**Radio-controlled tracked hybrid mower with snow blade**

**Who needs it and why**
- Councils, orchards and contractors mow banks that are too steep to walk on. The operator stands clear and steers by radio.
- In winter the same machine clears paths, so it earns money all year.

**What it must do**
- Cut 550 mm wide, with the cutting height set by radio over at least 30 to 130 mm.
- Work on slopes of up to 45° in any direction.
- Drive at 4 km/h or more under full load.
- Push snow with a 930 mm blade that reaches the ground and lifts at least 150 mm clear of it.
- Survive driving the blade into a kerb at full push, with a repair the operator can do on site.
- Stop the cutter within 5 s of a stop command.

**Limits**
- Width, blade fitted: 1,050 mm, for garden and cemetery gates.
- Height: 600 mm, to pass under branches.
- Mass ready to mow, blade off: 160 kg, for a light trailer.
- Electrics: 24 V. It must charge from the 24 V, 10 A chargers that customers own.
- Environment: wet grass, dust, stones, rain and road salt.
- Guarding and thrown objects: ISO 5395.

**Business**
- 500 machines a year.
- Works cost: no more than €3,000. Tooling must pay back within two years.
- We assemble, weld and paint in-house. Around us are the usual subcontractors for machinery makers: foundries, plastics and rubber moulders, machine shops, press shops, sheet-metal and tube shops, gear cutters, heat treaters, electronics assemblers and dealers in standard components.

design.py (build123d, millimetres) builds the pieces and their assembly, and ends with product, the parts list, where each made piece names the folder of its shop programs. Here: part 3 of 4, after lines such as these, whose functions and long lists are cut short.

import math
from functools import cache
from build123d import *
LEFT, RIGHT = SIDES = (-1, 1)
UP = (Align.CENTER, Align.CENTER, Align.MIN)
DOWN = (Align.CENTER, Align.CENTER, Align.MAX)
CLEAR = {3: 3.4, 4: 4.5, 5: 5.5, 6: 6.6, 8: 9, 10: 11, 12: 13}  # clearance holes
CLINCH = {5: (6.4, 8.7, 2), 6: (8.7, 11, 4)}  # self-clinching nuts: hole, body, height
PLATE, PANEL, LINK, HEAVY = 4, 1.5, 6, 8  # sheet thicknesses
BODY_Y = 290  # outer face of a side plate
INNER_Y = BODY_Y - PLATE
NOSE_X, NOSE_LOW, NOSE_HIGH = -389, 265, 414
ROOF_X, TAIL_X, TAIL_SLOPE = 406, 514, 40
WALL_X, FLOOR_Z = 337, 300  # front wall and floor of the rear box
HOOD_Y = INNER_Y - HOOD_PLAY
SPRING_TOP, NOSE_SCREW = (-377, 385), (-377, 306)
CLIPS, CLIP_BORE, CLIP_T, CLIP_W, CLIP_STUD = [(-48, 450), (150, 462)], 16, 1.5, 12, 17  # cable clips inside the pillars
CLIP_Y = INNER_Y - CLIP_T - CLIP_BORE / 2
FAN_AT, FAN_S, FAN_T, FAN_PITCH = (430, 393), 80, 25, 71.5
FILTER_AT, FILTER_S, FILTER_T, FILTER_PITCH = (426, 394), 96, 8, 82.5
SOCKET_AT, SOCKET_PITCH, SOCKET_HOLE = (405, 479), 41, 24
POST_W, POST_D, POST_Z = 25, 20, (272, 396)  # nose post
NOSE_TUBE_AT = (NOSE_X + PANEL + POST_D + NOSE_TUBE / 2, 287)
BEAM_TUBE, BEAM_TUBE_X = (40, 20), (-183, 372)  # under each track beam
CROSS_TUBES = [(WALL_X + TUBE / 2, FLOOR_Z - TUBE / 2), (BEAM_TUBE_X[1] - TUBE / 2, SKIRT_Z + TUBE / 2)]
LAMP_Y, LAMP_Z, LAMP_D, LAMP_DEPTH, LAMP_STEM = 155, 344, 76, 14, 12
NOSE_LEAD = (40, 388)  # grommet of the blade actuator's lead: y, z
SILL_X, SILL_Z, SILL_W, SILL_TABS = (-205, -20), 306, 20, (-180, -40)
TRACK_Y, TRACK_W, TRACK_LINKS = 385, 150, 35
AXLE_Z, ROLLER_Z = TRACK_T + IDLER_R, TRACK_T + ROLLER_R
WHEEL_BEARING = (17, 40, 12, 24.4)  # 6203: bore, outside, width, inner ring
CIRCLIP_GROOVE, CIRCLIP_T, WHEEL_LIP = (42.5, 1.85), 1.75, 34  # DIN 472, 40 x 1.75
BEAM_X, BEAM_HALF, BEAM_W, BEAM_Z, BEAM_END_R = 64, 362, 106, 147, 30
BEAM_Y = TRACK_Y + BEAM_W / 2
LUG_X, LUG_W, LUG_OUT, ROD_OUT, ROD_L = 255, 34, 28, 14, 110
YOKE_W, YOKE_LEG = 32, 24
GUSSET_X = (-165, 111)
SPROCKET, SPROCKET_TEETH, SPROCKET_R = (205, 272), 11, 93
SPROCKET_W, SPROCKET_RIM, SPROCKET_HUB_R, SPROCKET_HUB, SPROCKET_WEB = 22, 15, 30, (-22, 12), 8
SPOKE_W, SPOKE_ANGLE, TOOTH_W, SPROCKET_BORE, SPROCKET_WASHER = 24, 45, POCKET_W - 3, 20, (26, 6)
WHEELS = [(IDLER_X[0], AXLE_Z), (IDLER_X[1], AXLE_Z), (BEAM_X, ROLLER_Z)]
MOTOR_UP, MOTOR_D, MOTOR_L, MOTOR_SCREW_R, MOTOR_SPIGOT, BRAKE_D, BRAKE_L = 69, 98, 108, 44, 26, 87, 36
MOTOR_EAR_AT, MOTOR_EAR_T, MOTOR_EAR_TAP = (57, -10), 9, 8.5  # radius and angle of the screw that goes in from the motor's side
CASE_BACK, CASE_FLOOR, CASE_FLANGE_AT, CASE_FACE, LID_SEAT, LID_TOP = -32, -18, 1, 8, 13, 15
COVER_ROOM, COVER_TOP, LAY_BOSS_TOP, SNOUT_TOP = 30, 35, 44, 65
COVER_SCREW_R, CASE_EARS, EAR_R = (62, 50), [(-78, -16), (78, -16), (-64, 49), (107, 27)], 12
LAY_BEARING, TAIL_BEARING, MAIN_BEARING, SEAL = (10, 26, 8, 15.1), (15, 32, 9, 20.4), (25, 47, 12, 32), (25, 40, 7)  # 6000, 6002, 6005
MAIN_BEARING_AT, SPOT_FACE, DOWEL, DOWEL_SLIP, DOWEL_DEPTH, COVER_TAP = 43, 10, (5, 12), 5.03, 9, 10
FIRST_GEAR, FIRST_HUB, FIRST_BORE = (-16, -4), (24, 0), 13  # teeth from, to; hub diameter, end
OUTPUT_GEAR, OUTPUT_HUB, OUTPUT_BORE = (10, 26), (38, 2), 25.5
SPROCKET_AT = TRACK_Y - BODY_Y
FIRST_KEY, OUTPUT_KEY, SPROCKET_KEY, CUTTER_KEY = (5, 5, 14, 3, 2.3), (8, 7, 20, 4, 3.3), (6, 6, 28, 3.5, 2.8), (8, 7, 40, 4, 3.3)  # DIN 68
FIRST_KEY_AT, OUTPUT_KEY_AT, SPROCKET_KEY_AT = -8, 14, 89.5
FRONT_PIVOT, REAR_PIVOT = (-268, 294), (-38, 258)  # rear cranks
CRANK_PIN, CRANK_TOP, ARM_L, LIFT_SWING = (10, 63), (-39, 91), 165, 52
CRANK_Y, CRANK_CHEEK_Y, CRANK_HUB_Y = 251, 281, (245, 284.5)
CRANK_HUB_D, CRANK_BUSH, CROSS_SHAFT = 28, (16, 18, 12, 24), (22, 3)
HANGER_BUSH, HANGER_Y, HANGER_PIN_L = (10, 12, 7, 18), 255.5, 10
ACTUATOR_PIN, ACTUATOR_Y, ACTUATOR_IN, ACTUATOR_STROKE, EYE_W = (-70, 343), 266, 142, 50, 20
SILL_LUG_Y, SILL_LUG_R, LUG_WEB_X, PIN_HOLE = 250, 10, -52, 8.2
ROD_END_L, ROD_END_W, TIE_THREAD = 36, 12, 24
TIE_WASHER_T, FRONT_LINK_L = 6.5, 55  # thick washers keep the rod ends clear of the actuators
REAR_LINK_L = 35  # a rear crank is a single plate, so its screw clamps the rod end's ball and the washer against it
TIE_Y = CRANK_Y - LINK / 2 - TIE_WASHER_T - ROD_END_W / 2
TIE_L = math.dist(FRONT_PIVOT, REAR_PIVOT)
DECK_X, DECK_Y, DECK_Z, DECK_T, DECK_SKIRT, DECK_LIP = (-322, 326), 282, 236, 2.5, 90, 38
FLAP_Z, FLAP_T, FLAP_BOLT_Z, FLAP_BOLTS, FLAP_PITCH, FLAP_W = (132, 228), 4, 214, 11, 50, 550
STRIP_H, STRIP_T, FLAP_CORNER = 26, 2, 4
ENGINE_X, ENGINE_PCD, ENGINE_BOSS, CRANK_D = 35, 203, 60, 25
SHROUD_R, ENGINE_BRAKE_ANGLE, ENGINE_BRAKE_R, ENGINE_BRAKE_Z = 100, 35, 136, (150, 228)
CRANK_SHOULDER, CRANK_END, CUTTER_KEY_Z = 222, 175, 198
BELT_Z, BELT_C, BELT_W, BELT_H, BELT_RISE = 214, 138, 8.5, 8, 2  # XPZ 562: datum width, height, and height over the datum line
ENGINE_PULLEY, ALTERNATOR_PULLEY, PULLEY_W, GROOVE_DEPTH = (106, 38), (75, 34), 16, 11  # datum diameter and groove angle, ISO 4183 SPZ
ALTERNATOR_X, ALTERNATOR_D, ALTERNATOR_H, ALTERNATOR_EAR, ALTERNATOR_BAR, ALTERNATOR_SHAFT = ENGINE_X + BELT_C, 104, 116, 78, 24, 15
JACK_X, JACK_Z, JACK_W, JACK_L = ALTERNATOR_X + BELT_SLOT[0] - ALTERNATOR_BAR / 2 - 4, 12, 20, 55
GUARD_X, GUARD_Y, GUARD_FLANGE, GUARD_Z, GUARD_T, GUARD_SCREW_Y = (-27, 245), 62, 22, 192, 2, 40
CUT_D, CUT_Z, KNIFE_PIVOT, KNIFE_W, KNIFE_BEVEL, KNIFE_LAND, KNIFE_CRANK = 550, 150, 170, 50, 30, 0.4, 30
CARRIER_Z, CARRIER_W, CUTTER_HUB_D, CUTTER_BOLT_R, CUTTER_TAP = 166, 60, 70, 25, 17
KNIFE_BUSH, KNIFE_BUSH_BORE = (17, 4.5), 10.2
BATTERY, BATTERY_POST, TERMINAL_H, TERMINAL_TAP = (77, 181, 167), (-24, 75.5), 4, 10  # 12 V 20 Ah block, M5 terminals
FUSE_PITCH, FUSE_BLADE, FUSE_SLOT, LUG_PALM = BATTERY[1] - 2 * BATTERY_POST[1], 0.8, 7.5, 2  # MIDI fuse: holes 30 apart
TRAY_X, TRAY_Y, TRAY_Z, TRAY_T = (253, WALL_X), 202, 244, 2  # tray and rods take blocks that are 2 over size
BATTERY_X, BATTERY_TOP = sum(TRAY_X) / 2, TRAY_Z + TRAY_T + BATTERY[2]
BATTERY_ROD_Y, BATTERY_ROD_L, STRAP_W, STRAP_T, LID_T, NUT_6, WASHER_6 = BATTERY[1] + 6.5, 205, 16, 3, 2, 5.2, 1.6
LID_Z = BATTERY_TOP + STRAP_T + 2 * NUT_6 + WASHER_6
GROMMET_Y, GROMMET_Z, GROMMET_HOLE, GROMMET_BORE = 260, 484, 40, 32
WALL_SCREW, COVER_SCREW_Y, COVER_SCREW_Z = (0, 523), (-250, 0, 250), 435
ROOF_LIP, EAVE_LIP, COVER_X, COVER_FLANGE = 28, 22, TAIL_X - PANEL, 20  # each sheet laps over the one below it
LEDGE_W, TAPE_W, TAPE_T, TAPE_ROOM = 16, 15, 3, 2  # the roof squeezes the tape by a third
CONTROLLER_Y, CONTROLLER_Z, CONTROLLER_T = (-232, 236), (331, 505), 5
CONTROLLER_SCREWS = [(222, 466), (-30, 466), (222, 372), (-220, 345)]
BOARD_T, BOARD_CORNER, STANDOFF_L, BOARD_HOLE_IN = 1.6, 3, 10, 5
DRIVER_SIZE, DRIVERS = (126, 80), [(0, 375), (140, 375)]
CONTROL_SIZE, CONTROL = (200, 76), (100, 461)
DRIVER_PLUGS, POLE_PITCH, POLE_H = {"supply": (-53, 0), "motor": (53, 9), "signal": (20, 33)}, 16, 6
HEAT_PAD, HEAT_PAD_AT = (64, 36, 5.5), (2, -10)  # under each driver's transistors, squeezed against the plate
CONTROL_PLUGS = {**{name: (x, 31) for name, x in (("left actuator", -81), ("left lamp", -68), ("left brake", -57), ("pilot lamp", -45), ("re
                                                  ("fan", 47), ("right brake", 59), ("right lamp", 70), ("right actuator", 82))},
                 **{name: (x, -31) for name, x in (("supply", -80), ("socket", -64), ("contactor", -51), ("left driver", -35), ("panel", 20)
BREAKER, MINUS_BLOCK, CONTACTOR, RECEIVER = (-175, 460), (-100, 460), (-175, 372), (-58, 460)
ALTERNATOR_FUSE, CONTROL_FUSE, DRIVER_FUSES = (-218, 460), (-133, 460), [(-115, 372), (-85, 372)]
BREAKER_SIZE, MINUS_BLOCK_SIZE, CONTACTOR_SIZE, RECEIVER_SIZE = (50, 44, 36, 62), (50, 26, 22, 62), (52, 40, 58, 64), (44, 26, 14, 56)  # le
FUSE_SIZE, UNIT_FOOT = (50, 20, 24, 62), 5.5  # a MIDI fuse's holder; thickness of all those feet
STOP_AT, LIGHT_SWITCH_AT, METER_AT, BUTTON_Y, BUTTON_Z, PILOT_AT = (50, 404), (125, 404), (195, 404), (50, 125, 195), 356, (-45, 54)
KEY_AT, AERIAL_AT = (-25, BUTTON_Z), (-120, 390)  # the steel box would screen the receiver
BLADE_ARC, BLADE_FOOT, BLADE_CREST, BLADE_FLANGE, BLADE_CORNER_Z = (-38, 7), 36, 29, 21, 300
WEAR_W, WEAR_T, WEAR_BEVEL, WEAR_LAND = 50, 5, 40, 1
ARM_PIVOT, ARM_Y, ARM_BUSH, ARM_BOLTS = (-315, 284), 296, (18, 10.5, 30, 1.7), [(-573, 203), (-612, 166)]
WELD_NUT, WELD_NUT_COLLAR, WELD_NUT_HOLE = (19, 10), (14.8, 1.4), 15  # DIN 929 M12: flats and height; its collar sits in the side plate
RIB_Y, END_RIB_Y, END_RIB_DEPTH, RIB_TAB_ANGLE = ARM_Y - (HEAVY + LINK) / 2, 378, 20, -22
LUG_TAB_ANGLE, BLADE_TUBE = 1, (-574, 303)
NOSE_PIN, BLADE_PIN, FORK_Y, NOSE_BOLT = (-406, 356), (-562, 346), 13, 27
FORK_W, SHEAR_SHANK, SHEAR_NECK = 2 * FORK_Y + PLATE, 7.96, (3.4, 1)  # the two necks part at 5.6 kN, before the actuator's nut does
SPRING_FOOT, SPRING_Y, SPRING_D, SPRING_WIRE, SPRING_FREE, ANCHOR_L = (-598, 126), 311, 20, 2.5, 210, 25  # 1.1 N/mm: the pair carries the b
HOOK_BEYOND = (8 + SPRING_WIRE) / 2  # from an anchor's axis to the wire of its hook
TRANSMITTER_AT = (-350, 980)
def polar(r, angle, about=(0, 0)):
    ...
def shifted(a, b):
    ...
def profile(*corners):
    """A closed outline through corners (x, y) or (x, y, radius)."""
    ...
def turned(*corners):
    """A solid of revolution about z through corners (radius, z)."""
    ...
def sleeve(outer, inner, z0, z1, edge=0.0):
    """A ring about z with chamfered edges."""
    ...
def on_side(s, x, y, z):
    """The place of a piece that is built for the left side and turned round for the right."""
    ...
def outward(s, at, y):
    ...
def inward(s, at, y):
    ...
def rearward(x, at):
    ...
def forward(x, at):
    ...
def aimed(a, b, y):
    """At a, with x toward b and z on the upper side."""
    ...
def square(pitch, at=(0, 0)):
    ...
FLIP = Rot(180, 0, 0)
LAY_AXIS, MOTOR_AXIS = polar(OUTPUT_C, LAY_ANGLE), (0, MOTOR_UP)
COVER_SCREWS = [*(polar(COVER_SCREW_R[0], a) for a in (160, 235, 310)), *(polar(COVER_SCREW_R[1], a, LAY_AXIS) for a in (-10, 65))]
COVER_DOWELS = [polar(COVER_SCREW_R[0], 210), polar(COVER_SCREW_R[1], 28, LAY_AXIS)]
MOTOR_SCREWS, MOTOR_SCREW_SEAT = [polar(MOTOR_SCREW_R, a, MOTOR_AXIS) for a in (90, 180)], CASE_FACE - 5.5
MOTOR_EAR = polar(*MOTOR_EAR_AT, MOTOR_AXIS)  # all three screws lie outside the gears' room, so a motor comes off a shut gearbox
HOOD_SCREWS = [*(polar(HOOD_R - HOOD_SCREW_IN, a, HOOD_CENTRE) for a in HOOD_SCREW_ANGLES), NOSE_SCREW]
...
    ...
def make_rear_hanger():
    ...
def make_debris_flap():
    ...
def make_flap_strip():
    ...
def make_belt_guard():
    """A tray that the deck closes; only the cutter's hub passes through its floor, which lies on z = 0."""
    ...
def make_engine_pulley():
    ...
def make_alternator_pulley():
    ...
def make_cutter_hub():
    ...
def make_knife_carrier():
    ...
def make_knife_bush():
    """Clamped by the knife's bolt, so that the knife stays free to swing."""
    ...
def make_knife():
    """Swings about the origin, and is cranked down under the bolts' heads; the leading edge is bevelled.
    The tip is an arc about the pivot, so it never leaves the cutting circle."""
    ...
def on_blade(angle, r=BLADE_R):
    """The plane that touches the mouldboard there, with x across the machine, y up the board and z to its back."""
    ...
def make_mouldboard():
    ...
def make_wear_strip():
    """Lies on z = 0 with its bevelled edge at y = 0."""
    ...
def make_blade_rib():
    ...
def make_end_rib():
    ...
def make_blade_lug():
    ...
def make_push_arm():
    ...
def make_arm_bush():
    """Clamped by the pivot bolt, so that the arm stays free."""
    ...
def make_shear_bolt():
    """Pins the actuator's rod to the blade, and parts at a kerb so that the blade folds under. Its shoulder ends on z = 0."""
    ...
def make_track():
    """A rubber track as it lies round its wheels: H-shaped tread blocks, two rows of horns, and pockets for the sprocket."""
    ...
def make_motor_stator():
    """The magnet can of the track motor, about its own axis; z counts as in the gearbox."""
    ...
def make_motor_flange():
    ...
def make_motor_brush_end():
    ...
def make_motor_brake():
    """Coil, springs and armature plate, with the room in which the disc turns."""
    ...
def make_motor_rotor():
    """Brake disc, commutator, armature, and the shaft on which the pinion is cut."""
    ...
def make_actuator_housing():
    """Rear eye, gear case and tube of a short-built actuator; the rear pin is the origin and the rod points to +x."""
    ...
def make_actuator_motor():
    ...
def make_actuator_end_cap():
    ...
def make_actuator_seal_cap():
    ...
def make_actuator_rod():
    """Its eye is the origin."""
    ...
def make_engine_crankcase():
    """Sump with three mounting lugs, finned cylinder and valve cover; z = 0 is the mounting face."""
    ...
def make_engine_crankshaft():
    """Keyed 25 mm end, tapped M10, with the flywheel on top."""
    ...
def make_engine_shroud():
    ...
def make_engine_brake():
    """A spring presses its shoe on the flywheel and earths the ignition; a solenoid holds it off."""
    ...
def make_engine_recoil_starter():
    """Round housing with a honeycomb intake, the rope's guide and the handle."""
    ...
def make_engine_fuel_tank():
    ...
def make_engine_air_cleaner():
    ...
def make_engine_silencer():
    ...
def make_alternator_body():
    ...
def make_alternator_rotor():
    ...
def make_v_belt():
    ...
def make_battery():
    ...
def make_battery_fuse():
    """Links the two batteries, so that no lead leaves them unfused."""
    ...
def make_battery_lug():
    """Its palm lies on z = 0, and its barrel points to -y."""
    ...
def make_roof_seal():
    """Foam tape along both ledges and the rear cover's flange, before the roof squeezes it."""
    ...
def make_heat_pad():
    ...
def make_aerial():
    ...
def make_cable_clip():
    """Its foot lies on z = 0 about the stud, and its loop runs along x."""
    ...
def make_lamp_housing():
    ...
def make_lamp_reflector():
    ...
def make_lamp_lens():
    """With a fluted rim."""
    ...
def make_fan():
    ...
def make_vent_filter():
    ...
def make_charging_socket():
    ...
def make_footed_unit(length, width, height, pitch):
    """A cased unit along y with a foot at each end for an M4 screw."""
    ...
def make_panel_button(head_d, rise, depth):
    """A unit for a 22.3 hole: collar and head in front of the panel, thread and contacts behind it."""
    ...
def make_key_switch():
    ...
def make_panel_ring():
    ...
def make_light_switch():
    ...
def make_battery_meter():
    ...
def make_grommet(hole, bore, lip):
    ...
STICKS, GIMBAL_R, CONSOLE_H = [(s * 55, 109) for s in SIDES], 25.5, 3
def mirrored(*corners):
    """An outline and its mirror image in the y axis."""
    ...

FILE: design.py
@cache
def make_transmitter_panels():
    """The dark parts, on one backing inside the case: gimbals, name and switch plates, display frame, keys, trims, knob and the aerial's cap."""
    backing = Plane.XZ.offset(-6)
    with BuildPart() as panels:
        with BuildSketch(backing):
            with Locations((0, 88)):
                Rectangle(130, 140)
            with Locations((0, 165)):
                Rectangle(30, 22)
        extrude(amount=-2)
        with Locations((0, 14, 174)):
            Box(42, 18, 7, align=UP)
        with BuildSketch(backing):
            with Locations(*STICKS):
                Circle(GIMBAL_R)
        extrude(amount=3)
        with Locations(*[(x, 9, z) for x, z in STICKS]):
            Cylinder(13, 27, rotation=(0, 90, 0))
        with Locations(*[outward(LEFT, at, 0) for at in STICKS]):
            Box(22, 8, 5, align=UP, mode=Mode.SUBTRACT)
        with BuildSketch(backing):
            add(mirrored((44, 143, 2), (80, 140, 2), (77, 152, 6), (45, 167, 3), (36, 165, 2)))
            add(mirrored((41, 35, 1), (52, 35, 1), (52, 45, 1), (45, 52, 1), (41, 52, 1)))
            add(mirrored((41, 13, 1), (45, 13, 1), (52, 20, 1), (52, 31, 1), (41, 31, 1)))
            with Locations((0, 37)):
                RectangleRounded(74, 53, 4)
        extrude(amount=8)
        with BuildSketch(backing):
            add(profile((-22, 168, 3), (-22, 115, 2), (-15, 108, 2), (15, 108, 2), (22, 115, 2), (22, 168, 3)))
            with Locations((0, 81)):
                RectangleRounded(22, 15, 3)
            for size, at in (((5, 11), (18.5, 96)), ((12, 5), (46, 74))):
                with Locations(*[(s * at[0], at[1]) for s in SIDES]):
                    RectangleRounded(*size, 1)
        extrude(amount=7 + CONSOLE_H)
        with BuildSketch(Plane.XZ.offset(CONSOLE_H + 1)):  # signal lamp
            with Locations((0, 145)):
                SlotOverall(24, 4)
        extrude(amount=-0.6, mode=Mode.SUBTRACT)
        with Locations(outward(LEFT, (0, 159), 0)):
            Cylinder(8, 15, align=UP)
        with Locations(*[outward(LEFT, (s * 60, 151), 0) for s in SIDES]):
            Cylinder(6, 4, align=UP)
            Cone(3, 1.5, 16, align=UP)
    return panels.part


def make_transmitter_screen():
    with BuildPart() as screen:
        Box(62, 36, 0.8, align=UP)
    return screen.part


def make_transmitter_stick():
    return turned((0, 0), (2.5, 0), (2.5, 12), (4.5, 13), (4.5, 32, 1), (0, 32))


# Standard parts
FLANGE_BOLT = {6: (10, 6.6, 14.2, 1.1), 8: (13, 8.1, 18, 1.2), 10: (15, 9.2, 22.3, 1.5)}  # DIN 6921: flats, head, flange, its edge
FLATS = {4: 7, 5: 8, 6: 10, 8: 13, 10: 16, 12: 18}
LOCK_NUT = {4: (3.2, 5), 5: (4.7, 6.2), 6: (5.2, 7), 8: (6.8, 8.8), 10: (8.4, 10.9)}  # hexagon, overall
WASHER_12 = 2.5
SHOULDER = {8: (6, 11, 13, 5.5, 4), 10: (8, 13, 16, 7, 5)}  # ISO 7379: thread, its length, head, its height, socket


def hexagon(flats, height):
    with BuildPart() as part:
        with BuildSketch():
            RegularPolygon(flats / 2, 6, major_radius=False)
        extrude(amount=height)
        Cone(0.475 * flats + 1.732 * height, 0.475 * flats, height, align=UP, mode=Mode.INTERSECT)
    return part.part


def shank(d, length):
    return turned((0, 0), (d / 2, 0), (d / 2, 0.5 - length), (d / 2 - 0.5, -length), (0, -length))


def socket_screw(d, length, head, top, flats, depth):
    with BuildPart() as screw:
        add(head)
        add(shank(d, length))
        with BuildSketch(Plane.XY.offset(top)):
            RegularPolygon(flats / 2, 6, major_radius=False)
        extrude(amount=-depth, mode=Mode.SUBTRACT)
    return screw.part


@cache
def make_flange_bolt(d, length):
    flats, height, flange, edge = FLANGE_BOLT[d]
    with BuildPart() as bolt:
        add(hexagon(flats, height))
        add(turned((0, 0), (flange / 2, 0), (flange / 2, edge), (flats / 2 - 0.5, edge + 0.22 * (flange - flats)), (0, edge + 0.22 * (flange - flats))))
        add(shank(d, length))
    return bolt.part


@cache
def make_hex_bolt(d, length, head):
    with BuildPart() as bolt:
        add(hexagon(FLATS[d], head))
        add(shank(d, length))
    return bolt.part


@cache
def make_button_screw(d, length):
    r, height = 0.95 * d, 0.55 * d
    return socket_screw(d, length, turned((0, 0), (r, 0), (r, 0.15 * height), (0.75 * r, 0.85 * height, d / 3), (0.4 * r, height), (0, height)), height, {3: 2, 4: 2.5, 5: 3}[d], 0.6 * height)


@cache
def make_cap_screw(d, length):
    return socket_screw(d, length, stepped(({5: 8.5, 8: 13}[d], 0, d)), d, {5: 4, 8: 6}[d], d / 2)


@cache
def make_shoulder_screw(d, length):
    """The shoulder's end is z = 0."""
    thread, long, head, height, flats = SHOULDER[d]
    return socket_screw(thread, long, stepped((d - 0.04, 0, length), (head, length, length + height)), length + height, flats, 0.6 * height)


@cache
def make_nut(d, height, collar=0):
    with BuildPart() as nut:
        add(hexagon(FLATS[d], height))
        if collar:
            Cylinder(0.46 * FLATS[d], collar, align=UP)
        Cylinder(d / 2, 3 * d + height, mode=Mode.SUBTRACT)
    return nut.part


def make_washer_12():
    return sleeve(24, CLEAR[12], 0, WASHER_12)


def make_weld_nut():
    with BuildPart() as nut:
        add(hexagon(*WELD_NUT))
        Cylinder(WELD_NUT_COLLAR[0] / 2, WELD_NUT_COLLAR[1], align=DOWN)
        Hole(6)
    return nut.part


def make_weld_stud():
    """ISO 13918 PT, M5 x 12."""
    return turned((0, 0), (3.25, 0), (3.25, 0.75), (3, 1), (2.24, 1), (2.24, 2), (2.5, 2), (2.5, 11.5), (2, 12), (0, 12))


def make_lock_nut(d):
    return make_nut(d, *LOCK_NUT[d])


@cache
def make_clinch_nut(d):
    hole, body, height = CLINCH[d]
    return turned((d / 2, -0.9), (hole / 2, -0.9), (hole / 2, 0), (body / 2, 0), (body / 2, height), (d / 2, height))


@cache
def make_inner_ring(size):
    return sleeve(size[3], size[0], 0, size[2], 0.3)


@cache
def make_outer_ring(size):
    """With balls and seals."""
    bore, r, width = size[3] / 2 + 0.05, size[1] / 2, size[2]
    land = r - (size[1] - size[0]) / 6
    return turned((bore, 0.3), (land, 0.3), (land, 0), (r, 0, 0.6), (r, width, 0.6), (land, width), (land, width - 0.3), (bore, width - 0.3))


def make_circlip():
    with BuildPart() as clip:
        with BuildSketch():
            Circle(CIRCLIP_GROOVE[0] / 2)
            with Locations((1, 0)):
                Circle(CIRCLIP_GROOVE[0] / 2 - 3, mode=Mode.SUBTRACT)
            Rectangle(CIRCLIP_GROOVE[0], 10, align=(Align.MIN, Align.CENTER), mode=Mode.SUBTRACT)
        extrude(amount=CIRCLIP_T)
    return clip.part


def make_shaft_seal():
    bore, r, width = SEAL[0] / 2, SEAL[1] / 2, SEAL[2]
    return turned((bore + 1.5, 0), (r, 0, 0.5), (r, width), (r - 1.5, width), (r - 1.5, 1.5), (bore + 2.5, 1.5), (bore + 2.5, 5.5), (bore + 1, 5.5), (bore, 4.5), (bore, 4))


@cache
def make_flanged_bush(size):
    bore, outer, length, flange = size
    return turned((bore / 2, 1, 0.5), (flange / 2, 1), (flange / 2, 0), (outer / 2, 0), (outer / 2, 1.5 - length), (outer / 2 - 0.3, 1 - length), (bore / 2, 1 - length))


def make_key(key):
    with BuildPart() as part:
        with BuildSketch():
            SlotOverall(key[2], key[0])
        extrude(amount=key[1])
    return part.part


def key_place(key, d, at):
    return Location(Plane(origin=(d / 2 - key[3], 0, at), x_dir=(0, 0, 1), z_dir=(1, 0, 0)))


def make_rod_end_body():
    """The ball's middle is the origin, and the shank points to +x."""
    with BuildPart() as body:
        with Locations(Rot(90, 0, 0)):
            Cylinder(11, 9)
        with Locations(rearward(9, (0, 0))):
            add(turned((0, 0), (4, 0), (6.25, 6), (6.25, ROD_END_L - 14), (0, ROD_END_L - 14)))
        with Locations(rearward(ROD_END_L - 5, (0, 0))):
            add(hexagon(14, 5))
        with Locations(rearward(ROD_END_L, (0, 0))):
            Hole(4, 16)
        Sphere(8, mode=Mode.SUBTRACT)
    return body.part


def make_rod_end_ball():
    with BuildPart() as ball:
        Sphere(7.96)
        Box(20, 20, ROD_END_W, mode=Mode.INTERSECT)
        Cylinder(4, 20, mode=Mode.SUBTRACT)
    return ball.part


# Wiring
WALL_PLACES = {"left lamp": 35, "left actuator": 5, "left brake": -25, "left motor": -105, "left alternator": -175, "left battery": 130,  # angles round each grommet's bore
               "right lamp": 55, "right blade": 27, "right actuator": -3, "right engine": -28, "right brake": -50, "right motor": -105, "right alternator": -175, "right battery": 130}
MOTOR_LEAD, POWER_LEAD, DRIVER_LEAD, ACTUATOR_LEAD, THIN_LEAD, SIGNAL_LEAD, PANEL_LEAD = 12, 9, 6, 6, 5, 4, 3  # 2 x 6, 16, 6, 2 x 1, 2 x 0.33, 2.5 or 5 x 0.25, and up to 4 x 0.2 mm2
CLIP_PLACES = {"lamp": 45, "blade": 135, "actuator": -135, "engine": -45}  # angles round each clip's loop


def cable(d, *corners, on="frame", finish="black rubber"):
    """A lead from the first corner, on that body, to the last; it rounds the others through the middle of each leg."""
    points = [Vector(corner) for corner in corners]
    ways = [(b - a).normalized() for a, b in zip(points, points[1:])]
    stops = [(points[0], ways[0]), *[((a + b) / 2, way) for a, b, way in zip(points[1:-2], points[2:-1], ways[1:-1])], (points[-1], ways[-1])]
    return {"d": d, "finish": finish, "through": [["frame" if k else on, [round(v, 1) for v in at], [round(v, 3) for v in way]] for k, (at, way) in enumerate(stops)]}


def through_wall(name, d):
    """Two corners, before and behind the grommet."""
    out, z = polar((GROMMET_BORE - d - 1) / 2, WALL_PLACES[name], (GROMMET_Y, GROMMET_Z))
    return [(WALL_X + k * (4 * d + 6), out if name.startswith("right") else -out, z) for k in SIDES]


def through_clip(k, s, name, d):
    """Two corners, before and behind a cable clip."""
    out, z = polar((CLIP_BORE - d - 1.5) / 2, CLIP_PLACES[name], (CLIP_Y, CLIPS[k][1]))
    return [(CLIPS[k][0] + way * 20, s * out, z) for way in SIDES]


def plug(board_at, at, d, rise=2):
    """Two corners: over a board's plug or terminal, and on it."""
    y, z = shifted(board_at, at)
    return [(BOARD_X + 6 * d + 10 + rise, y, z), (BOARD_X + BOARD_T + rise, y, z)]


def stud(unit, k):
    at, size, angle = UNITS[unit]
    return (CONTROLLER_X + CONTROLLER_T + size[2] + 6, *polar(k * size[0] / 4, angle, at))

def wiring():
    def control(name, d):
        return plug(CONTROL, CONTROL_PLUGS[name], d)

    def driver(k, name, d, pin=0):
        return plug(DRIVERS[k], shifted(DRIVER_PLUGS[name], (0, pin)), d, 2 if name == "signal" else POLE_H)

    def toward(end, *way):
        return [tuple(Vector(end) + Vector(way)), end]

    def from_panel(at, depth):
        return toward((COVER_X - depth, *at), -20, 0, 0)[::-1]

    def post(s):
        return (BATTERY_X + BATTERY_POST[0], s * (BATTERY[1] / 2 + BATTERY_POST[1] + 21), BATTERY_TOP + TERMINAL_H + 4)

    def link(d, a, way_a, b, way_b, *between, **more):
        return cable(d, *toward(a, *way_a)[::-1], *between, *toward(b, *way_b), **more)

    leads, red, pin = [], "#a81818 rubber", POLE_PITCH / 2
    (breaker_out, breaker_in), (minus_out, minus_in), (contactor_in, contactor_out), (aerial_plug, receiver_plug), alternator_fuse, control_fuse, *driver_fuses = [[stud(unit, k) for k in SIDES] for unit in range(len(UNITS))]
    for k, (s, hand) in enumerate(zip(SIDES, ("left", "right"))):
        x, z = in_gearbox(s, MOTOR_AXIS)
        brushes, brake = (x, s * (BODY_Y + CASE_BACK - MOTOR_L + 7), z + MOTOR_D / 2), (x, s * (BODY_Y + CASE_BACK - MOTOR_L - BRAKE_L / 2), z + BRAKE_D / 2)
        gear_case = tuple((aimed(ACTUATOR_PIN, FRONT_PIN, s * ACTUATOR_Y) * Pos(10.5, 0, 40)).position)
        sweep_in = [(462, -232, 440), (470, -120, 400)] if s == LEFT else [(446, 243, 458), (458, 212, 406)]
        charge_end = [(424, -245, 484), (433, -223, 446), *toward(alternator_fuse[0], 20, 10, -14)] if s == LEFT else [(404, 186, 474), (396, -10, 470), *toward(minus_in, 20, 44, 0)]
        leads += [
            cable(MOTOR_LEAD, *toward(brushes, -16, 6, 43)[::-1], (204, s * 236, 476), *through_wall(f"{hand} motor", MOTOR_LEAD), *sweep_in, *driver(k, "motor", MOTOR_LEAD)),
            cable(THIN_LEAD, *toward(brake, 0, 0, 40)[::-1], (185, s * 215, 440), (235, s * 272, 470), *through_wall(f"{hand} brake", THIN_LEAD), (392, s * 225, 495), *control(f"{hand} brake", THIN_LEAD)),
            cable(ACTUATOR_LEAD, *toward(gear_case, 40, 0, 2)[::-1], (-20, s * 272, 432), *through_clip(1, s, "actuator", ACTUATOR_LEAD), *through_wall(f"{hand} actuator", ACTUATOR_LEAD), (400, s * 240, 488),
                  *control(f"{hand} actuator", ACTUATOR_LEAD), on=f"{hand} actuator"),
            cable(THIN_LEAD, *toward((NOSE_X + 14, s * LAMP_Y, LAMP_Z), 28, 0, 0)[::-1], (-345, s * 190, 422), (-250, s * 272, 424), *through_clip(0, s, "lamp", THIN_LEAD), *through_clip(1, s, "lamp", THIN_LEAD),
                  *through_wall(f"{hand} lamp", THIN_LEAD), (388, s * 230, 505), *control(f"{hand} lamp", THIN_LEAD)),
            cable(POWER_LEAD, *toward((ALTERNATOR_X + 30, s * 10, DECK_Z + ALTERNATOR_H), -12, s * 16, 58)[::-1], (250, s * 104, 403), (240, s * 104, 260), (236, s * 215, 258), (285, s * 240, 302), (252, s * 212, 394),
                  (205, s * 217, 457), (237, s * 243, 505), *through_wall(f"{hand} alternator", POWER_LEAD), *charge_end, on="deck"),
            link(DRIVER_LEAD, contactor_out, (6, 30, -8 * k), driver_fuses[k][0], (30, 0, -8 * k), finish=red),
            cable(DRIVER_LEAD, *toward(driver_fuses[k][1], 30, 0, 0)[::-1], *[(425, 40, 350)][:k], *driver(k, "supply", DRIVER_LEAD, -pin), finish=red),
            cable(DRIVER_LEAD, *toward(minus_out, 34, 8, 0)[::-1], *[(430, 40, 405)][:k], *driver(k, "supply", DRIVER_LEAD, pin)),
            cable(SIGNAL_LEAD, *driver(k, "signal", SIGNAL_LEAD)[::-1], *[(418, 92, 385), (424, 91, 449)][:2 * k], *control(f"{hand} driver", SIGNAL_LEAD), finish="grey rubber"),
        ]
    blade_actuator = tuple((aimed(NOSE_PIN, BLADE_PIN, 0) * Pos(20, -18, 6)).position)
    engine_brake = (*polar(ENGINE_BRAKE_R, ENGINE_BRAKE_ANGLE, (ENGINE_X, 0)), DECK_Z + ENGINE_BRAKE_Z[1] - 20)
    pilot = SLOPE.from_local_coords((PILOT_AT[0], -PILOT_AT[1], -42))
    controls = [(KEY_AT, 47), (STOP_AT, 47), *(((y, BUTTON_Z), 36) for y in BUTTON_Y[:2]), (LIGHT_SWITCH_AT, 17), ((BUTTON_Y[2], BUTTON_Z), 36), (METER_AT, 20)]
    return leads + [
        cable(POWER_LEAD, *toward(post(LEFT), 0, -56, 0)[::-1], (205, -258, 420), (221, -268, 495), *through_wall("left battery", POWER_LEAD), *toward(breaker_in, 26, -44, 18)),
        cable(POWER_LEAD, *toward(post(RIGHT), 0, 46, 0)[::-1], (217, 246, 434), (233, 262, 491), *through_wall("right battery", POWER_LEAD), (397, 192, 506), (407, -28, 512), *toward(minus_in, 35, 17, 30)),
        cable(POWER_LEAD, alternator_fuse[1], *toward(breaker_in, 7, -25, 0), finish=red),
        link(POWER_LEAD, breaker_out, (30, -4, -14), contactor_in, (14, 0, 26), finish=red),
        link(SIGNAL_LEAD, breaker_out, (12, 10, 4), control_fuse[1], (22, -4, 0), finish=red),
        cable(SIGNAL_LEAD, *toward(control_fuse[0], 24, 0, -8)[::-1], *plug(CONTROL, shifted(CONTROL_PLUGS["supply"], (2.5, 0)), SIGNAL_LEAD), finish=red),
        cable(SIGNAL_LEAD, *toward(minus_out, 22, 0, -4)[::-1], *plug(CONTROL, shifted(CONTROL_PLUGS["supply"], (-2.5, 0)), SIGNAL_LEAD)),
        cable(ACTUATOR_LEAD, *toward(blade_actuator, -2, 56, -16)[::-1], (-483, 82, 358), (-475, 43, 400), (NOSE_X - 28, *NOSE_LEAD), (NOSE_X + 28, *NOSE_LEAD), (-341, 90, 418), (-322, 200, 436), (-232, 264, 432),
              *through_clip(0, RIGHT, "blade", ACTUATOR_LEAD), *through_clip(1, RIGHT, "blade", ACTUATOR_LEAD), *through_wall("right blade", ACTUATOR_LEAD), (398, 232, 496), *control("blade actuator", ACTUATOR_LEAD), on="blade actuator"),
        cable(SIGNAL_LEAD, *toward(engine_brake, 22, 16, 0)[::-1], (140, 185, 436), (60, 215, 335), (50, 278, 335), (85, 278, 440), *through_clip(1, RIGHT, "engine", SIGNAL_LEAD),
              *through_wall("right engine", SIGNAL_LEAD), (380, 240, 480), *control("engine", SIGNAL_LEAD), on="deck"),
        cable(PANEL_LEAD, *toward((CONTROLLER_X + 40, CONTACTOR[0] + 16, CONTACTOR[1] + CONTACTOR_SIZE[1] / 2), 0, 0, 20)[::-1], (396, -70, 412), *control("contactor", PANEL_LEAD)),
        cable(PANEL_LEAD, *toward(receiver_plug, 22, 0, 0)[::-1], *control("receiver", PANEL_LEAD), finish="grey rubber"),
        cable(SIGNAL_LEAD, *toward((FAN_AT[0], INNER_Y - FAN_T / 2, FAN_AT[1] + FAN_S / 2), 0, 0, 25)[::-1], (425, 220, 485), *control("fan", SIGNAL_LEAD)),
        cable(ACTUATOR_LEAD, *toward((SOCKET_AT[0], 26 - BODY_Y, SOCKET_AT[1]), 0, 30, 0)[::-1], (440, -150, 470), (410, -30, 445), *control("socket", ACTUATOR_LEAD)),
        cable(PANEL_LEAD, *toward(tuple(pilot), *(SLOPE.z_dir * -14))[::-1], (440, -36, 420), (474, -70, 318), (480, 8, 318), (428, 20, 470), *control("pilot lamp", PANEL_LEAD)),  # with 300 of slack for lifting the roof
        cable(PANEL_LEAD, *from_panel(AERIAL_AT, 14), *toward(aerial_plug, 30, 0, 0)),
        *[cable(PANEL_LEAD, *from_panel(at, depth), (430, CONTROL[0] + 12 * k - 30, 350 + 6 * k), *plug(CONTROL, shifted(CONTROL_PLUGS["panel"], (3 * k - 9, 0)), PANEL_LEAD)) for k, (at, depth) in enumerate(controls)],
    ]


if __name__ == "__main__":
    gearbox = {s: outward(s, SPROCKET, BODY_Y) for s in SIDES}
    output_axis = [gearbox[s] * Rot(0, 0, OUTPUT_TURN[s]) for s in SIDES]
    lay_axis = [gearbox[s] * Pos(*LAY_AXIS) * Rot(0, 0, LAY_TURN[s]) for s in SIDES]
    motor_axis = [gearbox[s] * Pos(*MOTOR_AXIS) for s in SIDES]
    gearboxes = list(gearbox.values())
    # the four idlers, then the two rollers; each left before right
    wheels = [(s, at) for at in WHEELS for s in SIDES]
    hubs = [outward(s, at, TRACK_Y) for s, at in wheels]
    wheel_bearings = [hub * Pos(0, 0, z) for hub in hubs for z in (-WHEEL_BEARING[2], 0)]
    yokes = [outward(s, at, BEAM_Y) * Rot(0, 0, 0 if (at[0] < BEAM_X) == (s == LEFT) else 180) for s, at in wheels[:4]]
    lugs = [(s, BEAM_X + math.copysign(LUG_X, at[0])) for s, at in wheels[:4]]
    pivots = [(s, at) for at in (FRONT_PIVOT, REAR_PIVOT) for s in SIDES]
    hangers = [(s, at) for at in HANGERS for s in SIDES]
    tie_ends = [aimed(a, b, s * TIE_Y) for s in SIDES for a, b in ((FRONT_PIN, REAR_PIN), (REAR_PIN, FRONT_PIN))]
    actuators, blade_actuator = [aimed(ACTUATOR_PIN, FRONT_PIN, s * ACTUATOR_Y) for s in SIDES], aimed(NOSE_PIN, BLADE_PIN, 0)
    deck_ends = [forward(DECK_X[0], (0, FLAP_BOLT_Z)), rearward(DECK_X[1], (0, FLAP_BOLT_Z))]
    engine, alternator, cutter = Pos(ENGINE_X, 0, DECK_Z), Pos(ALTERNATOR_X, 0, DECK_Z), Pos(ENGINE_X, 0, 0)
    knife_pivots = [cutter * Rot(0, 0, s * 90) * Pos(KNIFE_PIVOT, 0, CARRIER_Z) for s in SIDES]
    under_deck, fork = DECK_Z - DECK_T, FORK_W / 2
    jacks = [forward(JACK_X - LINK / 2, (s * ALTERNATOR_EAR, DECK_Z + JACK_Z)) for s in SIDES]
    lamps = [forward(NOSE_X, (s * LAMP_Y, LAMP_Z)) for s in SIDES]
    batteries = [Pos(BATTERY_X, s * BATTERY[1] / 2, TRAY_Z + TRAY_T) for s in SIDES]
    terminals = [battery * Pos(BATTERY_POST[0], k * BATTERY_POST[1], BATTERY[2] + TERMINAL_H + (LUG_PALM if k == s else FUSE_BLADE)) for s, battery in zip(SIDES, batteries) for k in SIDES]
    clip_studs = [inward(s, (x, z + CLIP_STUD), INNER_Y) * Rot(0, 0, 180) for s in SIDES for x, z in CLIPS]
    cover_screws = [rearward(TAIL_X, (y, COVER_SCREW_Z)) for y in COVER_SCREW_Y]
    panel_units = [*(rearward(COVER_X, at) for at in (STOP_AT, *((y, BUTTON_Z) for y in BUTTON_Y), KEY_AT)), SLOPE.location * Pos(PILOT_AT[0], -PILOT_AT[1])]
    socket_screws = [shifted(SOCKET_AT, (k * SOCKET_PITCH / 2, 0)) for k in SIDES]
    transmitter = Pos(*TRANSMITTER_AT, 0) * Rot(0, 0, -18)
    spring_way = lambda s: aimed(SPRING_FOOT, SPRING_TOP, s * SPRING_Y) * Rot(0, 90, 0) * Pos(0, 0, -HOOK_BEYOND)

    def placed(piece, places):
        return [place * piece for place in places]

    def both(piece, x, y, z):
        return [Pos(x, s * y, z) * piece for s in SIDES]

    def turned_round(piece, x, y, z):
        return [on_side(s, x, y, z) * piece for s in SIDES]

    assembly = Compound(children=[
        Pos(0, -BODY_Y, 0) * make_left_side_plate(),  # Left side plate-1
        Pos(0, BODY_Y, 0) * make_right_side_plate(),  # Right side plate-1
        *placed(make_cross_tube(), [Pos(x, 0, z) for x, z in CROSS_TUBES]),  # Cross tube
        Pos(NOSE_TUBE_AT[0], 0, NOSE_TUBE_AT[1]) * make_nose_tube(),  # Nose tube-1
        Pos(NOSE_X + PANEL + POST_D / 2, 0, POST_Z[0]) * make_nose_post(),  # Nose post-1
        Pos(0, -INNER_Y, 0) * make_left_sill(),  # Left sill-1
        Pos(0, INNER_Y, 0) * make_right_sill(),  # Right sill-1
        *turned_round(make_lug_web(), LUG_WEB_X, INNER_Y, SILL_Z),  # Lug web
        *placed(make_weld_stud(), clip_studs),  # Clip stud
        *placed(make_cable_clip(), clip_studs),  # Cable clip
        *placed(make_lock_nut(5), [stud * Pos(0, 0, 2 * CLIP_T) for stud in clip_studs]),  # Clip nut
        *turned_round(make_track_beam(), BEAM_X, TRACK_Y, 0),  # Track beam
        *both(make_beam_cheek(), BEAM_X, TRACK_Y - (BEAM_W - PLATE) / 2, 0),  # Beam cheek
        *both(make_beam_tube(), sum(BEAM_TUBE_X) / 2, BODY_Y + BEAM_TUBE[0] / 2, BEAM_Z - PLATE - BEAM_TUBE[1] / 2),  # Beam tube
        *placed(make_tensioner_lug(), [on_side(s, x, BEAM_Y, AXLE_Z) for s, x in lugs]),  # Tensioner lug
        *turned_round(make_front_gusset(), GUSSET_X[0], BODY_Y, BEAM_Z),  # Front gusset
        *turned_round(make_rear_gusset(), GUSSET_X[1], BODY_Y, BEAM_Z),  # Rear gusset
        make_box_tray(),  # Box tray-1
        make_box_roof(),  # Box roof-1
        *both(make_roof_ledge(), 0, INNER_Y - LEDGE_W / 2, 0),  # Roof ledge
        make_roof_seal(),  # Roof seal-1
        Pos(0, 0, TRAY_Z) * make_battery_tray(),  # Battery tray-1
        make_hood(),  # Hood-1
        make_hood_mesh(),  # Hood mesh-1
        *both(make_hood_cheek(), 0, HOOD_Y - LINK / 2, 0),  # Hood cheek
        *placed(make_flange_bolt(6, 12), [outward(s, at, BODY_Y) for s in SIDES for at in HOOD_SCREWS]),  # Hood screw
        *placed(make_lamp_housing(), lamps),  # Lamp housing
        *placed(make_lamp_reflector(), lamps),  # Lamp reflector
        *placed(make_lamp_lens(), lamps),  # Lamp lens
        *placed(make_nut(12, 6), [lamp * FLIP * Pos(0, 0, PANEL) for lamp in lamps]),  # Lamp nut
        forward(NOSE_X, NOSE_LEAD) * make_grommet(12, 8, 2),  # Nose grommet-1
        *both(make_track(), 0, TRACK_Y, 0),  # Track
        *placed(make_idler(), hubs[:4]),  # Idler
        *placed(make_middle_roller(), hubs[4:]),  # Middle roller
        *placed(make_outer_ring(WHEEL_BEARING), wheel_bearings),  # Wheel bearing outer ring
        *placed(make_inner_ring(WHEEL_BEARING), wheel_bearings),  # Wheel bearing inner ring
        *placed(make_circlip(), [hub * Pos(0, 0, WHEEL_BEARING[2] + 0.05) for hub in hubs]),  # Wheel circlip
        *placed(make_wheel_axle(), hubs),  # Wheel axle
        *placed(make_wheel_spacer(), [hub * turn * Pos(0, 0, WHEEL_BEARING[2]) for hub in hubs for turn in (FLIP, Pos())]),  # Wheel spacer
        *placed(make_tensioner_yoke(), yokes),  # Tensioner yoke
        *placed(stepped((10, -ROD_L, 0)), [yoke * Pos(YOKE_LEG + PLATE, 0, ROD_OUT) * Rot(0, -90, 0) for yoke in yokes]),  # Tensioner rod
        *placed(make_nut(10, 8.4), [face(x + k * LINK / 2, (s * (BEAM_Y + ROD_OUT), AXLE_Z)) for s, x in lugs for k, face in ((-1, forward), (1, rearward))]),  # Tensioner nut
        *placed(make_flange_bolt(10, 20), [hub * Pos(0, 0, BEAM_W / 2 + PLATE * (k < 4)) for k, hub in enumerate(hubs)]),  # Outer axle bolt
        *placed(sleeve(30, 10.5, 0, 2.5), [hub * FLIP * Pos(0, 0, BEAM_W / 2) for hub in hubs]),  # Axle washer
        *placed(make_flange_bolt(10, 20), [hub * FLIP * Pos(0, 0, BEAM_W / 2 + 2.5) for hub in hubs]),  # Inner axle bolt
        *placed(make_gear_case(), gearboxes),  # Gear case
        *placed(make_gear_cover(), gearboxes),  # Gear cover
        *placed(make_motor_flange(), motor_axis),  # Motor flange
        *placed(make_motor_stator(), motor_axis),  # Motor stator
        *placed(make_motor_brush_end(), motor_axis),  # Motor brush end
        *placed(make_motor_brake(), motor_axis),  # Motor brake
        *placed(make_motor_rotor(), [axis * Rot(0, 0, MOTOR_TURN[s]) for s, axis in zip(SIDES, motor_axis)]),  # Motor rotor
        *placed(make_cap_screw(5, 45), [box * Pos(*at, MOTOR_SCREW_SEAT) for box in gearboxes for at in MOTOR_SCREWS]),  # Long motor screw
        *placed(make_cap_screw(5, 16), [box * Pos(*MOTOR_EAR, CASE_BACK - MOTOR_EAR_T) * FLIP for box in gearboxes]),  # Short motor screw
        *placed(make_pinion_shaft(), lay_axis),  # Pinion shaft
        *placed(make_first_gear(), lay_axis),  # First gear
        *placed(make_key(FIRST_KEY), [axis * key_place(FIRST_KEY, FIRST_BORE, FIRST_KEY_AT) for axis in lay_axis]),  # First gear key
        *placed(make_outer_ring(LAY_BEARING), [axis * Pos(0, 0, z) for axis in lay_axis for z in (PINION_STEPS[0][1], COVER_ROOM)]),  # Pinion bearing outer ring
        *placed(make_inner_ring(LAY_BEARING), [axis * Pos(0, 0, z) for axis in lay_axis for z in (PINION_STEPS[0][1], COVER_ROOM)]),  # Pinion bearing inner ring
        *placed(make_output_shaft(), output_axis),  # Output shaft
        *placed(make_output_gear(), output_axis),  # Output gear
        *placed(make_key(OUTPUT_KEY), [axis * key_place(OUTPUT_KEY, OUTPUT_BORE, OUTPUT_KEY_AT) for axis in output_axis]),  # Output gear key
        *placed(make_outer_ring(TAIL_BEARING), [box * Pos(0, 0, OUTPUT_STEPS[0][1]) for box in gearboxes]),  # Tail bearing outer ring
        *placed(make_inner_ring(TAIL_BEARING), [box * Pos(0, 0, OUTPUT_STEPS[0][1]) for box in gearboxes]),  # Tail bearing inner ring
        *placed(make_outer_ring(MAIN_BEARING), [box * Pos(0, 0, MAIN_BEARING_AT) for box in gearboxes]),  # Main bearing outer ring
        *placed(make_inner_ring(MAIN_BEARING), [box * Pos(0, 0, MAIN_BEARING_AT) for box in gearboxes]),  # Main bearing inner ring
        *placed(make_shaft_seal(), [box * Pos(0, 0, SNOUT_TOP) * FLIP for box in gearboxes]),  # Output seal
        *placed(stepped((DOWEL[0], 0, DOWEL[1])), [box * Pos(*at, CASE_FLANGE_AT) for box in gearboxes for at in COVER_DOWELS]),  # Cover dowel
        *placed(make_button_screw(5, 12), [box * Pos(*at, LID_SEAT) for box in gearboxes for at in COVER_SCREWS]),  # Gear cover screw
        *placed(make_flange_bolt(8, 25), [box * Pos(*at, CASE_FACE) for box in gearboxes for at in CASE_EARS]),  # Gear case bolt
        *placed(make_lock_nut(8), [box * Pos(*at, -PLATE) * FLIP for box in gearboxes for at in CASE_EARS]),  # Gear case nut
        *placed(make_sprocket(), [axis * Pos(0, 0, SPROCKET_AT) for axis in output_axis]),  # Sprocket
        *placed(make_key(SPROCKET_KEY), [axis * key_place(SPROCKET_KEY, SPROCKET_BORE, SPROCKET_KEY_AT) for axis in output_axis]),  # Sprocket key
        *placed(make_sprocket_washer(), [box * Pos(0, 0, SPROCKET_AT + SPROCKET_HUB[1]) for box in gearboxes]),  # Sprocket washer
        *placed(make_cap_screw(8, 25), [box * Pos(0, 0, SPROCKET_AT + SPROCKET_HUB[1] + SPROCKET_WASHER[1]) for box in gearboxes]),  # Sprocket screw
        *both(make_front_crank(), FRONT_PIVOT[0], CRANK_Y, FRONT_PIVOT[1]),  # Front crank
        *both(make_crank_cheek(), FRONT_PIVOT[0], CRANK_CHEEK_Y, FRONT_PIVOT[1]),  # Crank cheek
        *both(make_rear_crank(), REAR_PIVOT[0], CRANK_Y, REAR_PIVOT[1]),  # Rear crank
        outward(LEFT, shifted(FRONT_PIVOT, CRANK_TOP), 0) * make_cross_shaft(),  # Cross shaft-1
        *placed(make_crank_hub(), [outward(s, at, CRANK_HUB_Y[0]) for s, at in pivots]),  # Crank hub
        *placed(make_flanged_bush(CRANK_BUSH), [face(s, at, y) for s, at in pivots for face, y in zip((inward, outward), CRANK_HUB_Y)]),  # Crank bush
        *placed(make_crank_pin(), [outward(s, at, INNER_Y) for s, at in pivots]),  # Crank pin
        *placed(make_flange_bolt(10, 20), [outward(s, at, BODY_Y) for s, at in pivots]),  # Crank pin bolt
        *placed(make_flanged_bush(HANGER_BUSH), [outward(s, at, CRANK_Y + LINK / 2) for s, at in hangers]),  # Hanger bush
        *placed(make_shoulder_screw(10, HANGER_PIN_L), [inward(s, at, HANGER_Y) for s, at in hangers]),  # Hanger screw
        *placed(make_tie_rod(), [end * Pos(TIE_L / 2, 0, 0) * Rot(0, 90, 0) for end in tie_ends[::2]]),  # Tie rod
        *placed(make_rod_end_body(), tie_ends),  # Rod end body
        *placed(make_rod_end_ball(), [end * Rot(90, 0, 0) for end in tie_ends]),  # Rod end ball
        *placed(make_nut(8, 4), [end * rearward(ROD_END_L, (0, 0)) for end in tie_ends]),  # Tie rod nut
        *placed(sleeve(14, PIN_HOLE, 0, TIE_WASHER_T), [inward(s, at, CRANK_Y - LINK / 2) for s in SIDES for at in (FRONT_PIN, REAR_PIN)]),  # Rod end washer
        *placed(make_shoulder_screw(8, FRONT_LINK_L), [outward(s, FRONT_PIN, CRANK_CHEEK_Y + LINK / 2 - FRONT_LINK_L) for s in SIDES]),  # Front link screw
        *placed(make_lock_nut(6), [inward(s, FRONT_PIN, CRANK_CHEEK_Y + LINK / 2 - FRONT_LINK_L) for s in SIDES]),  # Link nut
        *placed(make_cap_screw(8, REAR_LINK_L), [inward(s, REAR_PIN, TIE_Y - ROD_END_W / 2) for s in SIDES]),  # Rear link screw
        *placed(make_lock_nut(8), [outward(s, REAR_PIN, CRANK_Y + LINK / 2) for s in SIDES]),  # Rear link nut
        *placed(make_actuator_housing(), actuators),  # Actuator housing
        *placed(make_actuator_motor(), actuators),  # Actuator motor
        *placed(make_actuator_end_cap(), actuators),  # Actuator end cap
        *placed(make_actuator_seal_cap(), actuators),  # Actuator seal cap
        *placed(make_actuator_rod(), [place * Pos(math.dist(ACTUATOR_PIN, FRONT_PIN), 0, 0) for place in actuators]),  # Actuator rod
        blade_actuator * make_actuator_housing(),  # Blade actuator housing-1
        blade_actuator * make_actuator_motor(),  # Blade actuator motor-1
        blade_actuator * make_actuator_end_cap(),  # Blade actuator end cap-1
        blade_actuator * make_actuator_seal_cap(),  # Blade actuator seal cap-1
        blade_actuator * Pos(math.dist(NOSE_PIN, BLADE_PIN), 0, 0) * make_actuator_rod(),  # Blade actuator rod-1
        *placed(make_shoulder_screw(8, 40), [outward(s, ACTUATOR_PIN, SILL_LUG_Y) for s in SIDES]),  # Actuator screw
        *placed(sleeve(14, 8.2, 0, 9), [inward(s, ACTUATOR_PIN, INNER_Y) for s in SIDES]),  # Actuator spacer
        inward(LEFT, NOSE_PIN, fork) * make_shoulder_screw(8, FORK_W),  # Fork screw-1
        inward(LEFT, BLADE_PIN, fork) * make_shear_bolt(),  # Shear bolt-1
        *placed(make_lock_nut(6), [*(inward(s, ACTUATOR_PIN, SILL_LUG_Y) for s in SIDES), *(outward(LEFT, at, fork) for at in (NOSE_PIN, BLADE_PIN))]),  # Actuator nut
        Pos(0, 0, DECK_Z) * make_deck_pan(),  # Deck pan-1
        *both(make_front_hanger(), HANGERS[0][0], HANGER_Y + HEAVY / 2, DECK_Z),  # Front hanger
        *both(make_rear_hanger(), HANGERS[1][0], HANGER_Y + HEAVY / 2, DECK_Z),  # Rear hanger
        *placed(make_debris_flap(), deck_ends),  # Debris flap
        *placed(make_flap_strip(), [end * Pos(0, 0, FLAP_T) for end in deck_ends]),  # Flap strip
        *placed(make_flange_bolt(6, 20), [end * Pos(y, 0, FLAP_T + STRIP_T) for end in deck_ends for y in FLAP_BOLT_Y]),  # Flap bolt
        *placed(make_lock_nut(6), [end * Pos(y, 0, -DECK_T) * FLIP for end in deck_ends for y in FLAP_BOLT_Y]),  # Flap nut
        engine * make_engine_crankcase(),  # Engine crankcase-1
        engine * make_engine_crankshaft(),  # Engine crankshaft-1
        engine * make_engine_shroud(),  # Engine shroud-1
        engine * make_engine_brake(),  # Engine brake-1
        engine * make_engine_recoil_starter(),  # Engine recoil starter-1
        engine * make_engine_fuel_tank(),  # Engine fuel tank-1
        engine * make_engine_air_cleaner(),  # Engine air cleaner-1
        engine * make_engine_silencer(),  # Engine silencer-1
        alternator * make_alternator_body(),  # Alternator body-1
        alternator * make_alternator_rotor(),  # Alternator rotor-1
        *placed(make_jack_lug(), [Pos(JACK_X, s * ALTERNATOR_EAR, DECK_Z) * Rot(0, 0, 90) for s in SIDES]),  # Jack lug
        *placed(make_hex_bolt(6, JACK_L, 4), [forward(ALTERNATOR_X - ALTERNATOR_BAR / 2 - JACK_L, (s * ALTERNATOR_EAR, DECK_Z + JACK_Z)) for s in SIDES]),  # Jack screw
        *placed(make_nut(6, 3), jacks),  # Jack nut
        Pos(0, 0, GUARD_Z) * make_belt_guard(),  # Belt guard-1
        *placed(make_clinch_nut(6), [Pos(*at, DECK_Z) for at in GUARD_SCREWS]),  # Guard nut
        *placed(make_flange_bolt(6, 10), [Pos(*at, under_deck - GUARD_T) * FLIP for at in GUARD_SCREWS]),  # Guard screw
        *placed(make_flange_bolt(8, 25), [Pos(*at, under_deck) * FLIP for at in (*ENGINE_BOLTS, *((ALTERNATOR_X, s * ALTERNATOR_EAR) for s in SIDES))]),  # Engine bolt
        cutter * Pos(0, 0, BELT_Z) * make_engine_pulley(),  # Engine pulley-1
        Pos(ALTERNATOR_X, 0, BELT_Z) * make_alternator_pulley(),  # Alternator pulley-1
        Pos(ALTERNATOR_X, 0, BELT_Z) * key_place(FIRST_KEY, ALTERNATOR_SHAFT, 0) * make_key(FIRST_KEY),  # Alternator key-1
        Pos(ALTERNATOR_X, 0, BELT_Z - PULLEY_W / 2) * FLIP * make_washer_12(),  # Alternator washer-1
        Pos(ALTERNATOR_X, 0, BELT_Z - PULLEY_W / 2 - WASHER_12) * FLIP * make_nut(12, 6),  # Alternator nut-1
        cutter * Pos(0, 0, BELT_Z) * make_v_belt(),  # V-belt-1

        cutter * key_place(CUTTER_KEY, CRANK_D, CUTTER_KEY_Z) * make_key(CUTTER_KEY),  # Cutter key-1
        cutter * Pos(0, 0, CARRIER_Z + LINK) * make_cutter_hub(),  # Cutter hub-1
        cutter * Pos(0, 0, CARRIER_Z) * make_knife_carrier(),  # Knife carrier-1
        *placed(make_flange_bolt(8, 20), [cutter * Pos(0, s * CUTTER_BOLT_R, CARRIER_Z) * FLIP for s in SIDES]),  # Carrier bolt
        cutter * Pos(0, 0, CARRIER_Z) * FLIP * make_flange_bolt(10, 30),  # Cutter bolt-1
        *placed(make_knife(), [pivot * Pos(0, 0, 0.2 - KNIFE_BUSH[1]) for pivot in knife_pivots]),  # Knife
        *placed(make_knife_bush(), [pivot * FLIP for pivot in knife_pivots]),  # Knife bush
        *placed(make_flange_bolt(10, 25), [pivot * FLIP * Pos(0, 0, KNIFE_BUSH[1]) for pivot in knife_pivots]),  # Knife bolt
        *placed(make_nut(10, 7.5, 9), [pivot * Pos(0, 0, LINK) for pivot in knife_pivots]),  # Knife nut
        *placed(make_battery(), batteries),  # Battery
        Pos(BATTERY_X + BATTERY_POST[0], 0, BATTERY_TOP + TERMINAL_H) * make_battery_fuse(),  # Battery fuse-1
        *turned_round(make_battery_lug(), BATTERY_X + BATTERY_POST[0], BATTERY[1] / 2 + BATTERY_POST[1], BATTERY_TOP + TERMINAL_H),  # Battery lug
        *placed(make_hex_bolt(5, 8, 3.5), terminals),  # Terminal bolt
        Pos(BATTERY_X, 0, BATTERY_TOP) * make_battery_strap(),  # Battery strap-1
        Pos(0, 0, LID_Z) * make_battery_cover(),  # Battery cover-1
        *both(stepped((6, -BATTERY_ROD_L, 0)), BATTERY_X, BATTERY_ROD_Y, TRAY_Z - 5 + BATTERY_ROD_L),  # Battery rod
        *placed(make_nut(6, NUT_6), [Pos(BATTERY_X, s * BATTERY_ROD_Y, BATTERY_TOP + STRAP_T + k * NUT_6) for k in (0, 1) for s in SIDES]),  # Strap nut
        *placed(sleeve(18, 6.4, 0, WASHER_6), [Pos(BATTERY_X, s * BATTERY_ROD_Y, z) for z in (LID_Z - WASHER_6, LID_Z + LID_T) for s in SIDES]),  # Battery cover washer
        *both(make_lock_nut(6), BATTERY_X, BATTERY_ROD_Y, LID_Z + LID_T + WASHER_6),  # Battery cover nut
        *placed(make_clinch_nut(6), [Pos(BATTERY_X, s * BATTERY_ROD_Y, TRAY_Z) * FLIP for s in SIDES]),  # Battery nut
        rearward(CONTROLLER_X, (0, 0)) * make_controller_plate(),  # Controller plate-1
        *placed(make_clinch_nut(5), [rearward(CONTROLLER_X + CONTROLLER_T, at) for at in CONTROLLER_SCREWS]),  # Controller nut
        *placed(make_button_screw(5, 10), [*(forward(WALL_X, at) for at in CONTROLLER_SCREWS), forward(WALL_X - PANEL, WALL_SCREW)]),  # Wall screw
        *placed(sleeve(4.2, 3, 0, STANDOFF_L), [rearward(CONTROLLER_X, at) for at in STANDOFFS]),  # Standoff
        *placed(make_heat_pad(), [rearward(CONTROLLER_X + CONTROLLER_T, shifted(at, HEAT_PAD_AT)) for at in DRIVERS]),  # Heat pad
        *placed(make_driver_board(), [rearward(BOARD_X, at) for at in DRIVERS]),  # Driver board
        rearward(BOARD_X, CONTROL) * make_control_board(),  # Control board-1
        *placed(make_button_screw(3, 6), [rearward(BOARD_X + BOARD_T, at) for at in STANDOFFS]),  # Board screw
        rearward(CONTROLLER_X + CONTROLLER_T, BREAKER) * make_footed_unit(*BREAKER_SIZE),  # Breaker-1
        rearward(CONTROLLER_X + CONTROLLER_T, MINUS_BLOCK) * make_footed_unit(*MINUS_BLOCK_SIZE),  # Minus block-1
        rearward(CONTROLLER_X + CONTROLLER_T, CONTACTOR) * Rot(0, 0, 90) * make_footed_unit(*CONTACTOR_SIZE),  # Contactor-1
        rearward(CONTROLLER_X + CONTROLLER_T, RECEIVER) * make_footed_unit(*RECEIVER_SIZE),  # Receiver-1
        rearward(CONTROLLER_X + CONTROLLER_T, ALTERNATOR_FUSE) * make_footed_unit(*FUSE_SIZE),  # Alternator fuse-1
        rearward(CONTROLLER_X + CONTROLLER_T, CONTROL_FUSE) * make_footed_unit(*FUSE_SIZE),  # Control fuse-1
        *placed(make_footed_unit(*FUSE_SIZE), [rearward(CONTROLLER_X + CONTROLLER_T, at) for at in DRIVER_FUSES]),  # Driver fuse
        *placed(make_button_screw(4, 10), [rearward(CONTROLLER_X + CONTROLLER_T + UNIT_FOOT, at) for at in UNIT_SCREWS]),  # Unit screw
        *placed(make_grommet(GROMMET_HOLE, GROMMET_BORE, 3), [forward(WALL_X, (s * GROMMET_Y, GROMMET_Z)) for s in SIDES]),  # Wall grommet
        inward(RIGHT, FAN_AT, INNER_Y) * make_fan(),  # Fan-1
        *placed(make_button_screw(4, 35), [outward(RIGHT, at, BODY_Y) for at in square(FAN_PITCH, FAN_AT)]),  # Fan screw
        outward(LEFT, FILTER_AT, BODY_Y) * make_vent_filter(),  # Vent filter-1
        outward(LEFT, SOCKET_AT, BODY_Y) * make_charging_socket(),  # Charging socket-1
        *placed(make_button_screw(4, 16), [*(outward(LEFT, at, BODY_Y + FILTER_T - 2) for at in square(FILTER_PITCH, FILTER_AT)), *(outward(LEFT, at, BODY_Y + 3) for at in socket_screws)]),  # Vent screw
        *placed(make_lock_nut(4), [*(inward(LEFT, at, INNER_Y) for at in square(FILTER_PITCH, FILTER_AT) + socket_screws), *(inward(RIGHT, at, INNER_Y - FAN_T) for at in square(FAN_PITCH, FAN_AT))]),  # Vent nut
        make_rear_cover(),  # Rear cover-1
        *placed(make_clinch_nut(5), [*(place * Pos(0, 0, -2 * PANEL) * FLIP for place in cover_screws), rearward(CONTROLLER_X, WALL_SCREW)]),  # Box nut
        *placed(make_button_screw(5, 10), cover_screws),  # Rear cover screw
        panel_units[0] * make_panel_button(40, 36, 47),  # Stop button-1
        *placed(make_panel_button(20, 10, 36), panel_units[1:4]),  # Push button
        panel_units[4] * make_key_switch(),  # Key switch-1
        panel_units[5] * make_panel_button(27, 12, 42),  # Pilot lamp-1
        *placed(make_panel_ring(), [unit * FLIP * Pos(0, 0, PANEL) for unit in panel_units]),  # Panel ring
        rearward(COVER_X, LIGHT_SWITCH_AT) * make_light_switch(),  # Light switch-1
        rearward(COVER_X, METER_AT) * make_battery_meter(),  # Battery meter-1
        rearward(COVER_X, AERIAL_AT) * make_aerial(),  # Aerial-1
        forward(COVER_X - PANEL, AERIAL_AT) * make_nut(12, 6),  # Aerial nut-1
        make_mouldboard(),  # Mouldboard-1
        on_blade(BLADE_ARC[0]).location * Pos(0, -WEAR_W - 2, 0) * Rot(0, 180, 0) * make_wear_strip(),  # Wear strip-1
        *both(make_blade_rib(), 0, RIB_Y, 0),  # Blade rib
        Pos(BLADE_TUBE[0], 0, BLADE_TUBE[1]) * make_cross_tube(),  # Blade tube-1
        *both(make_end_rib(), 0, END_RIB_Y, 0),  # End rib
        *both(make_blade_lug(), 0, FORK_Y, 0),  # Blade lug
        *both(make_push_arm(), 0, ARM_Y, 0),  # Push arm
        *placed(make_flange_bolt(10, 30), [outward(s, at, ARM_Y + HEAVY / 2) for s in SIDES for at in ARM_BOLTS]),  # Arm bolt
        *placed(make_lock_nut(10), [inward(s, at, RIB_Y - LINK / 2) for s in SIDES for at in ARM_BOLTS]),  # Arm nut
        *placed(make_arm_bush(), [outward(s, ARM_PIVOT, BODY_Y) for s in SIDES]),  # Arm bush
        *placed(make_washer_12(), [outward(s, ARM_PIVOT, BODY_Y + ARM_BUSH[1]) for s in SIDES]),  # Arm washer
        *placed(make_hex_bolt(12, 30, 7.5), [outward(s, ARM_PIVOT, BODY_Y + ARM_BUSH[1] + WASHER_12) for s in SIDES]),  # Arm pivot bolt
        *placed(make_weld_nut(), [inward(s, ARM_PIVOT, INNER_Y) for s in SIDES]),  # Arm pivot nut
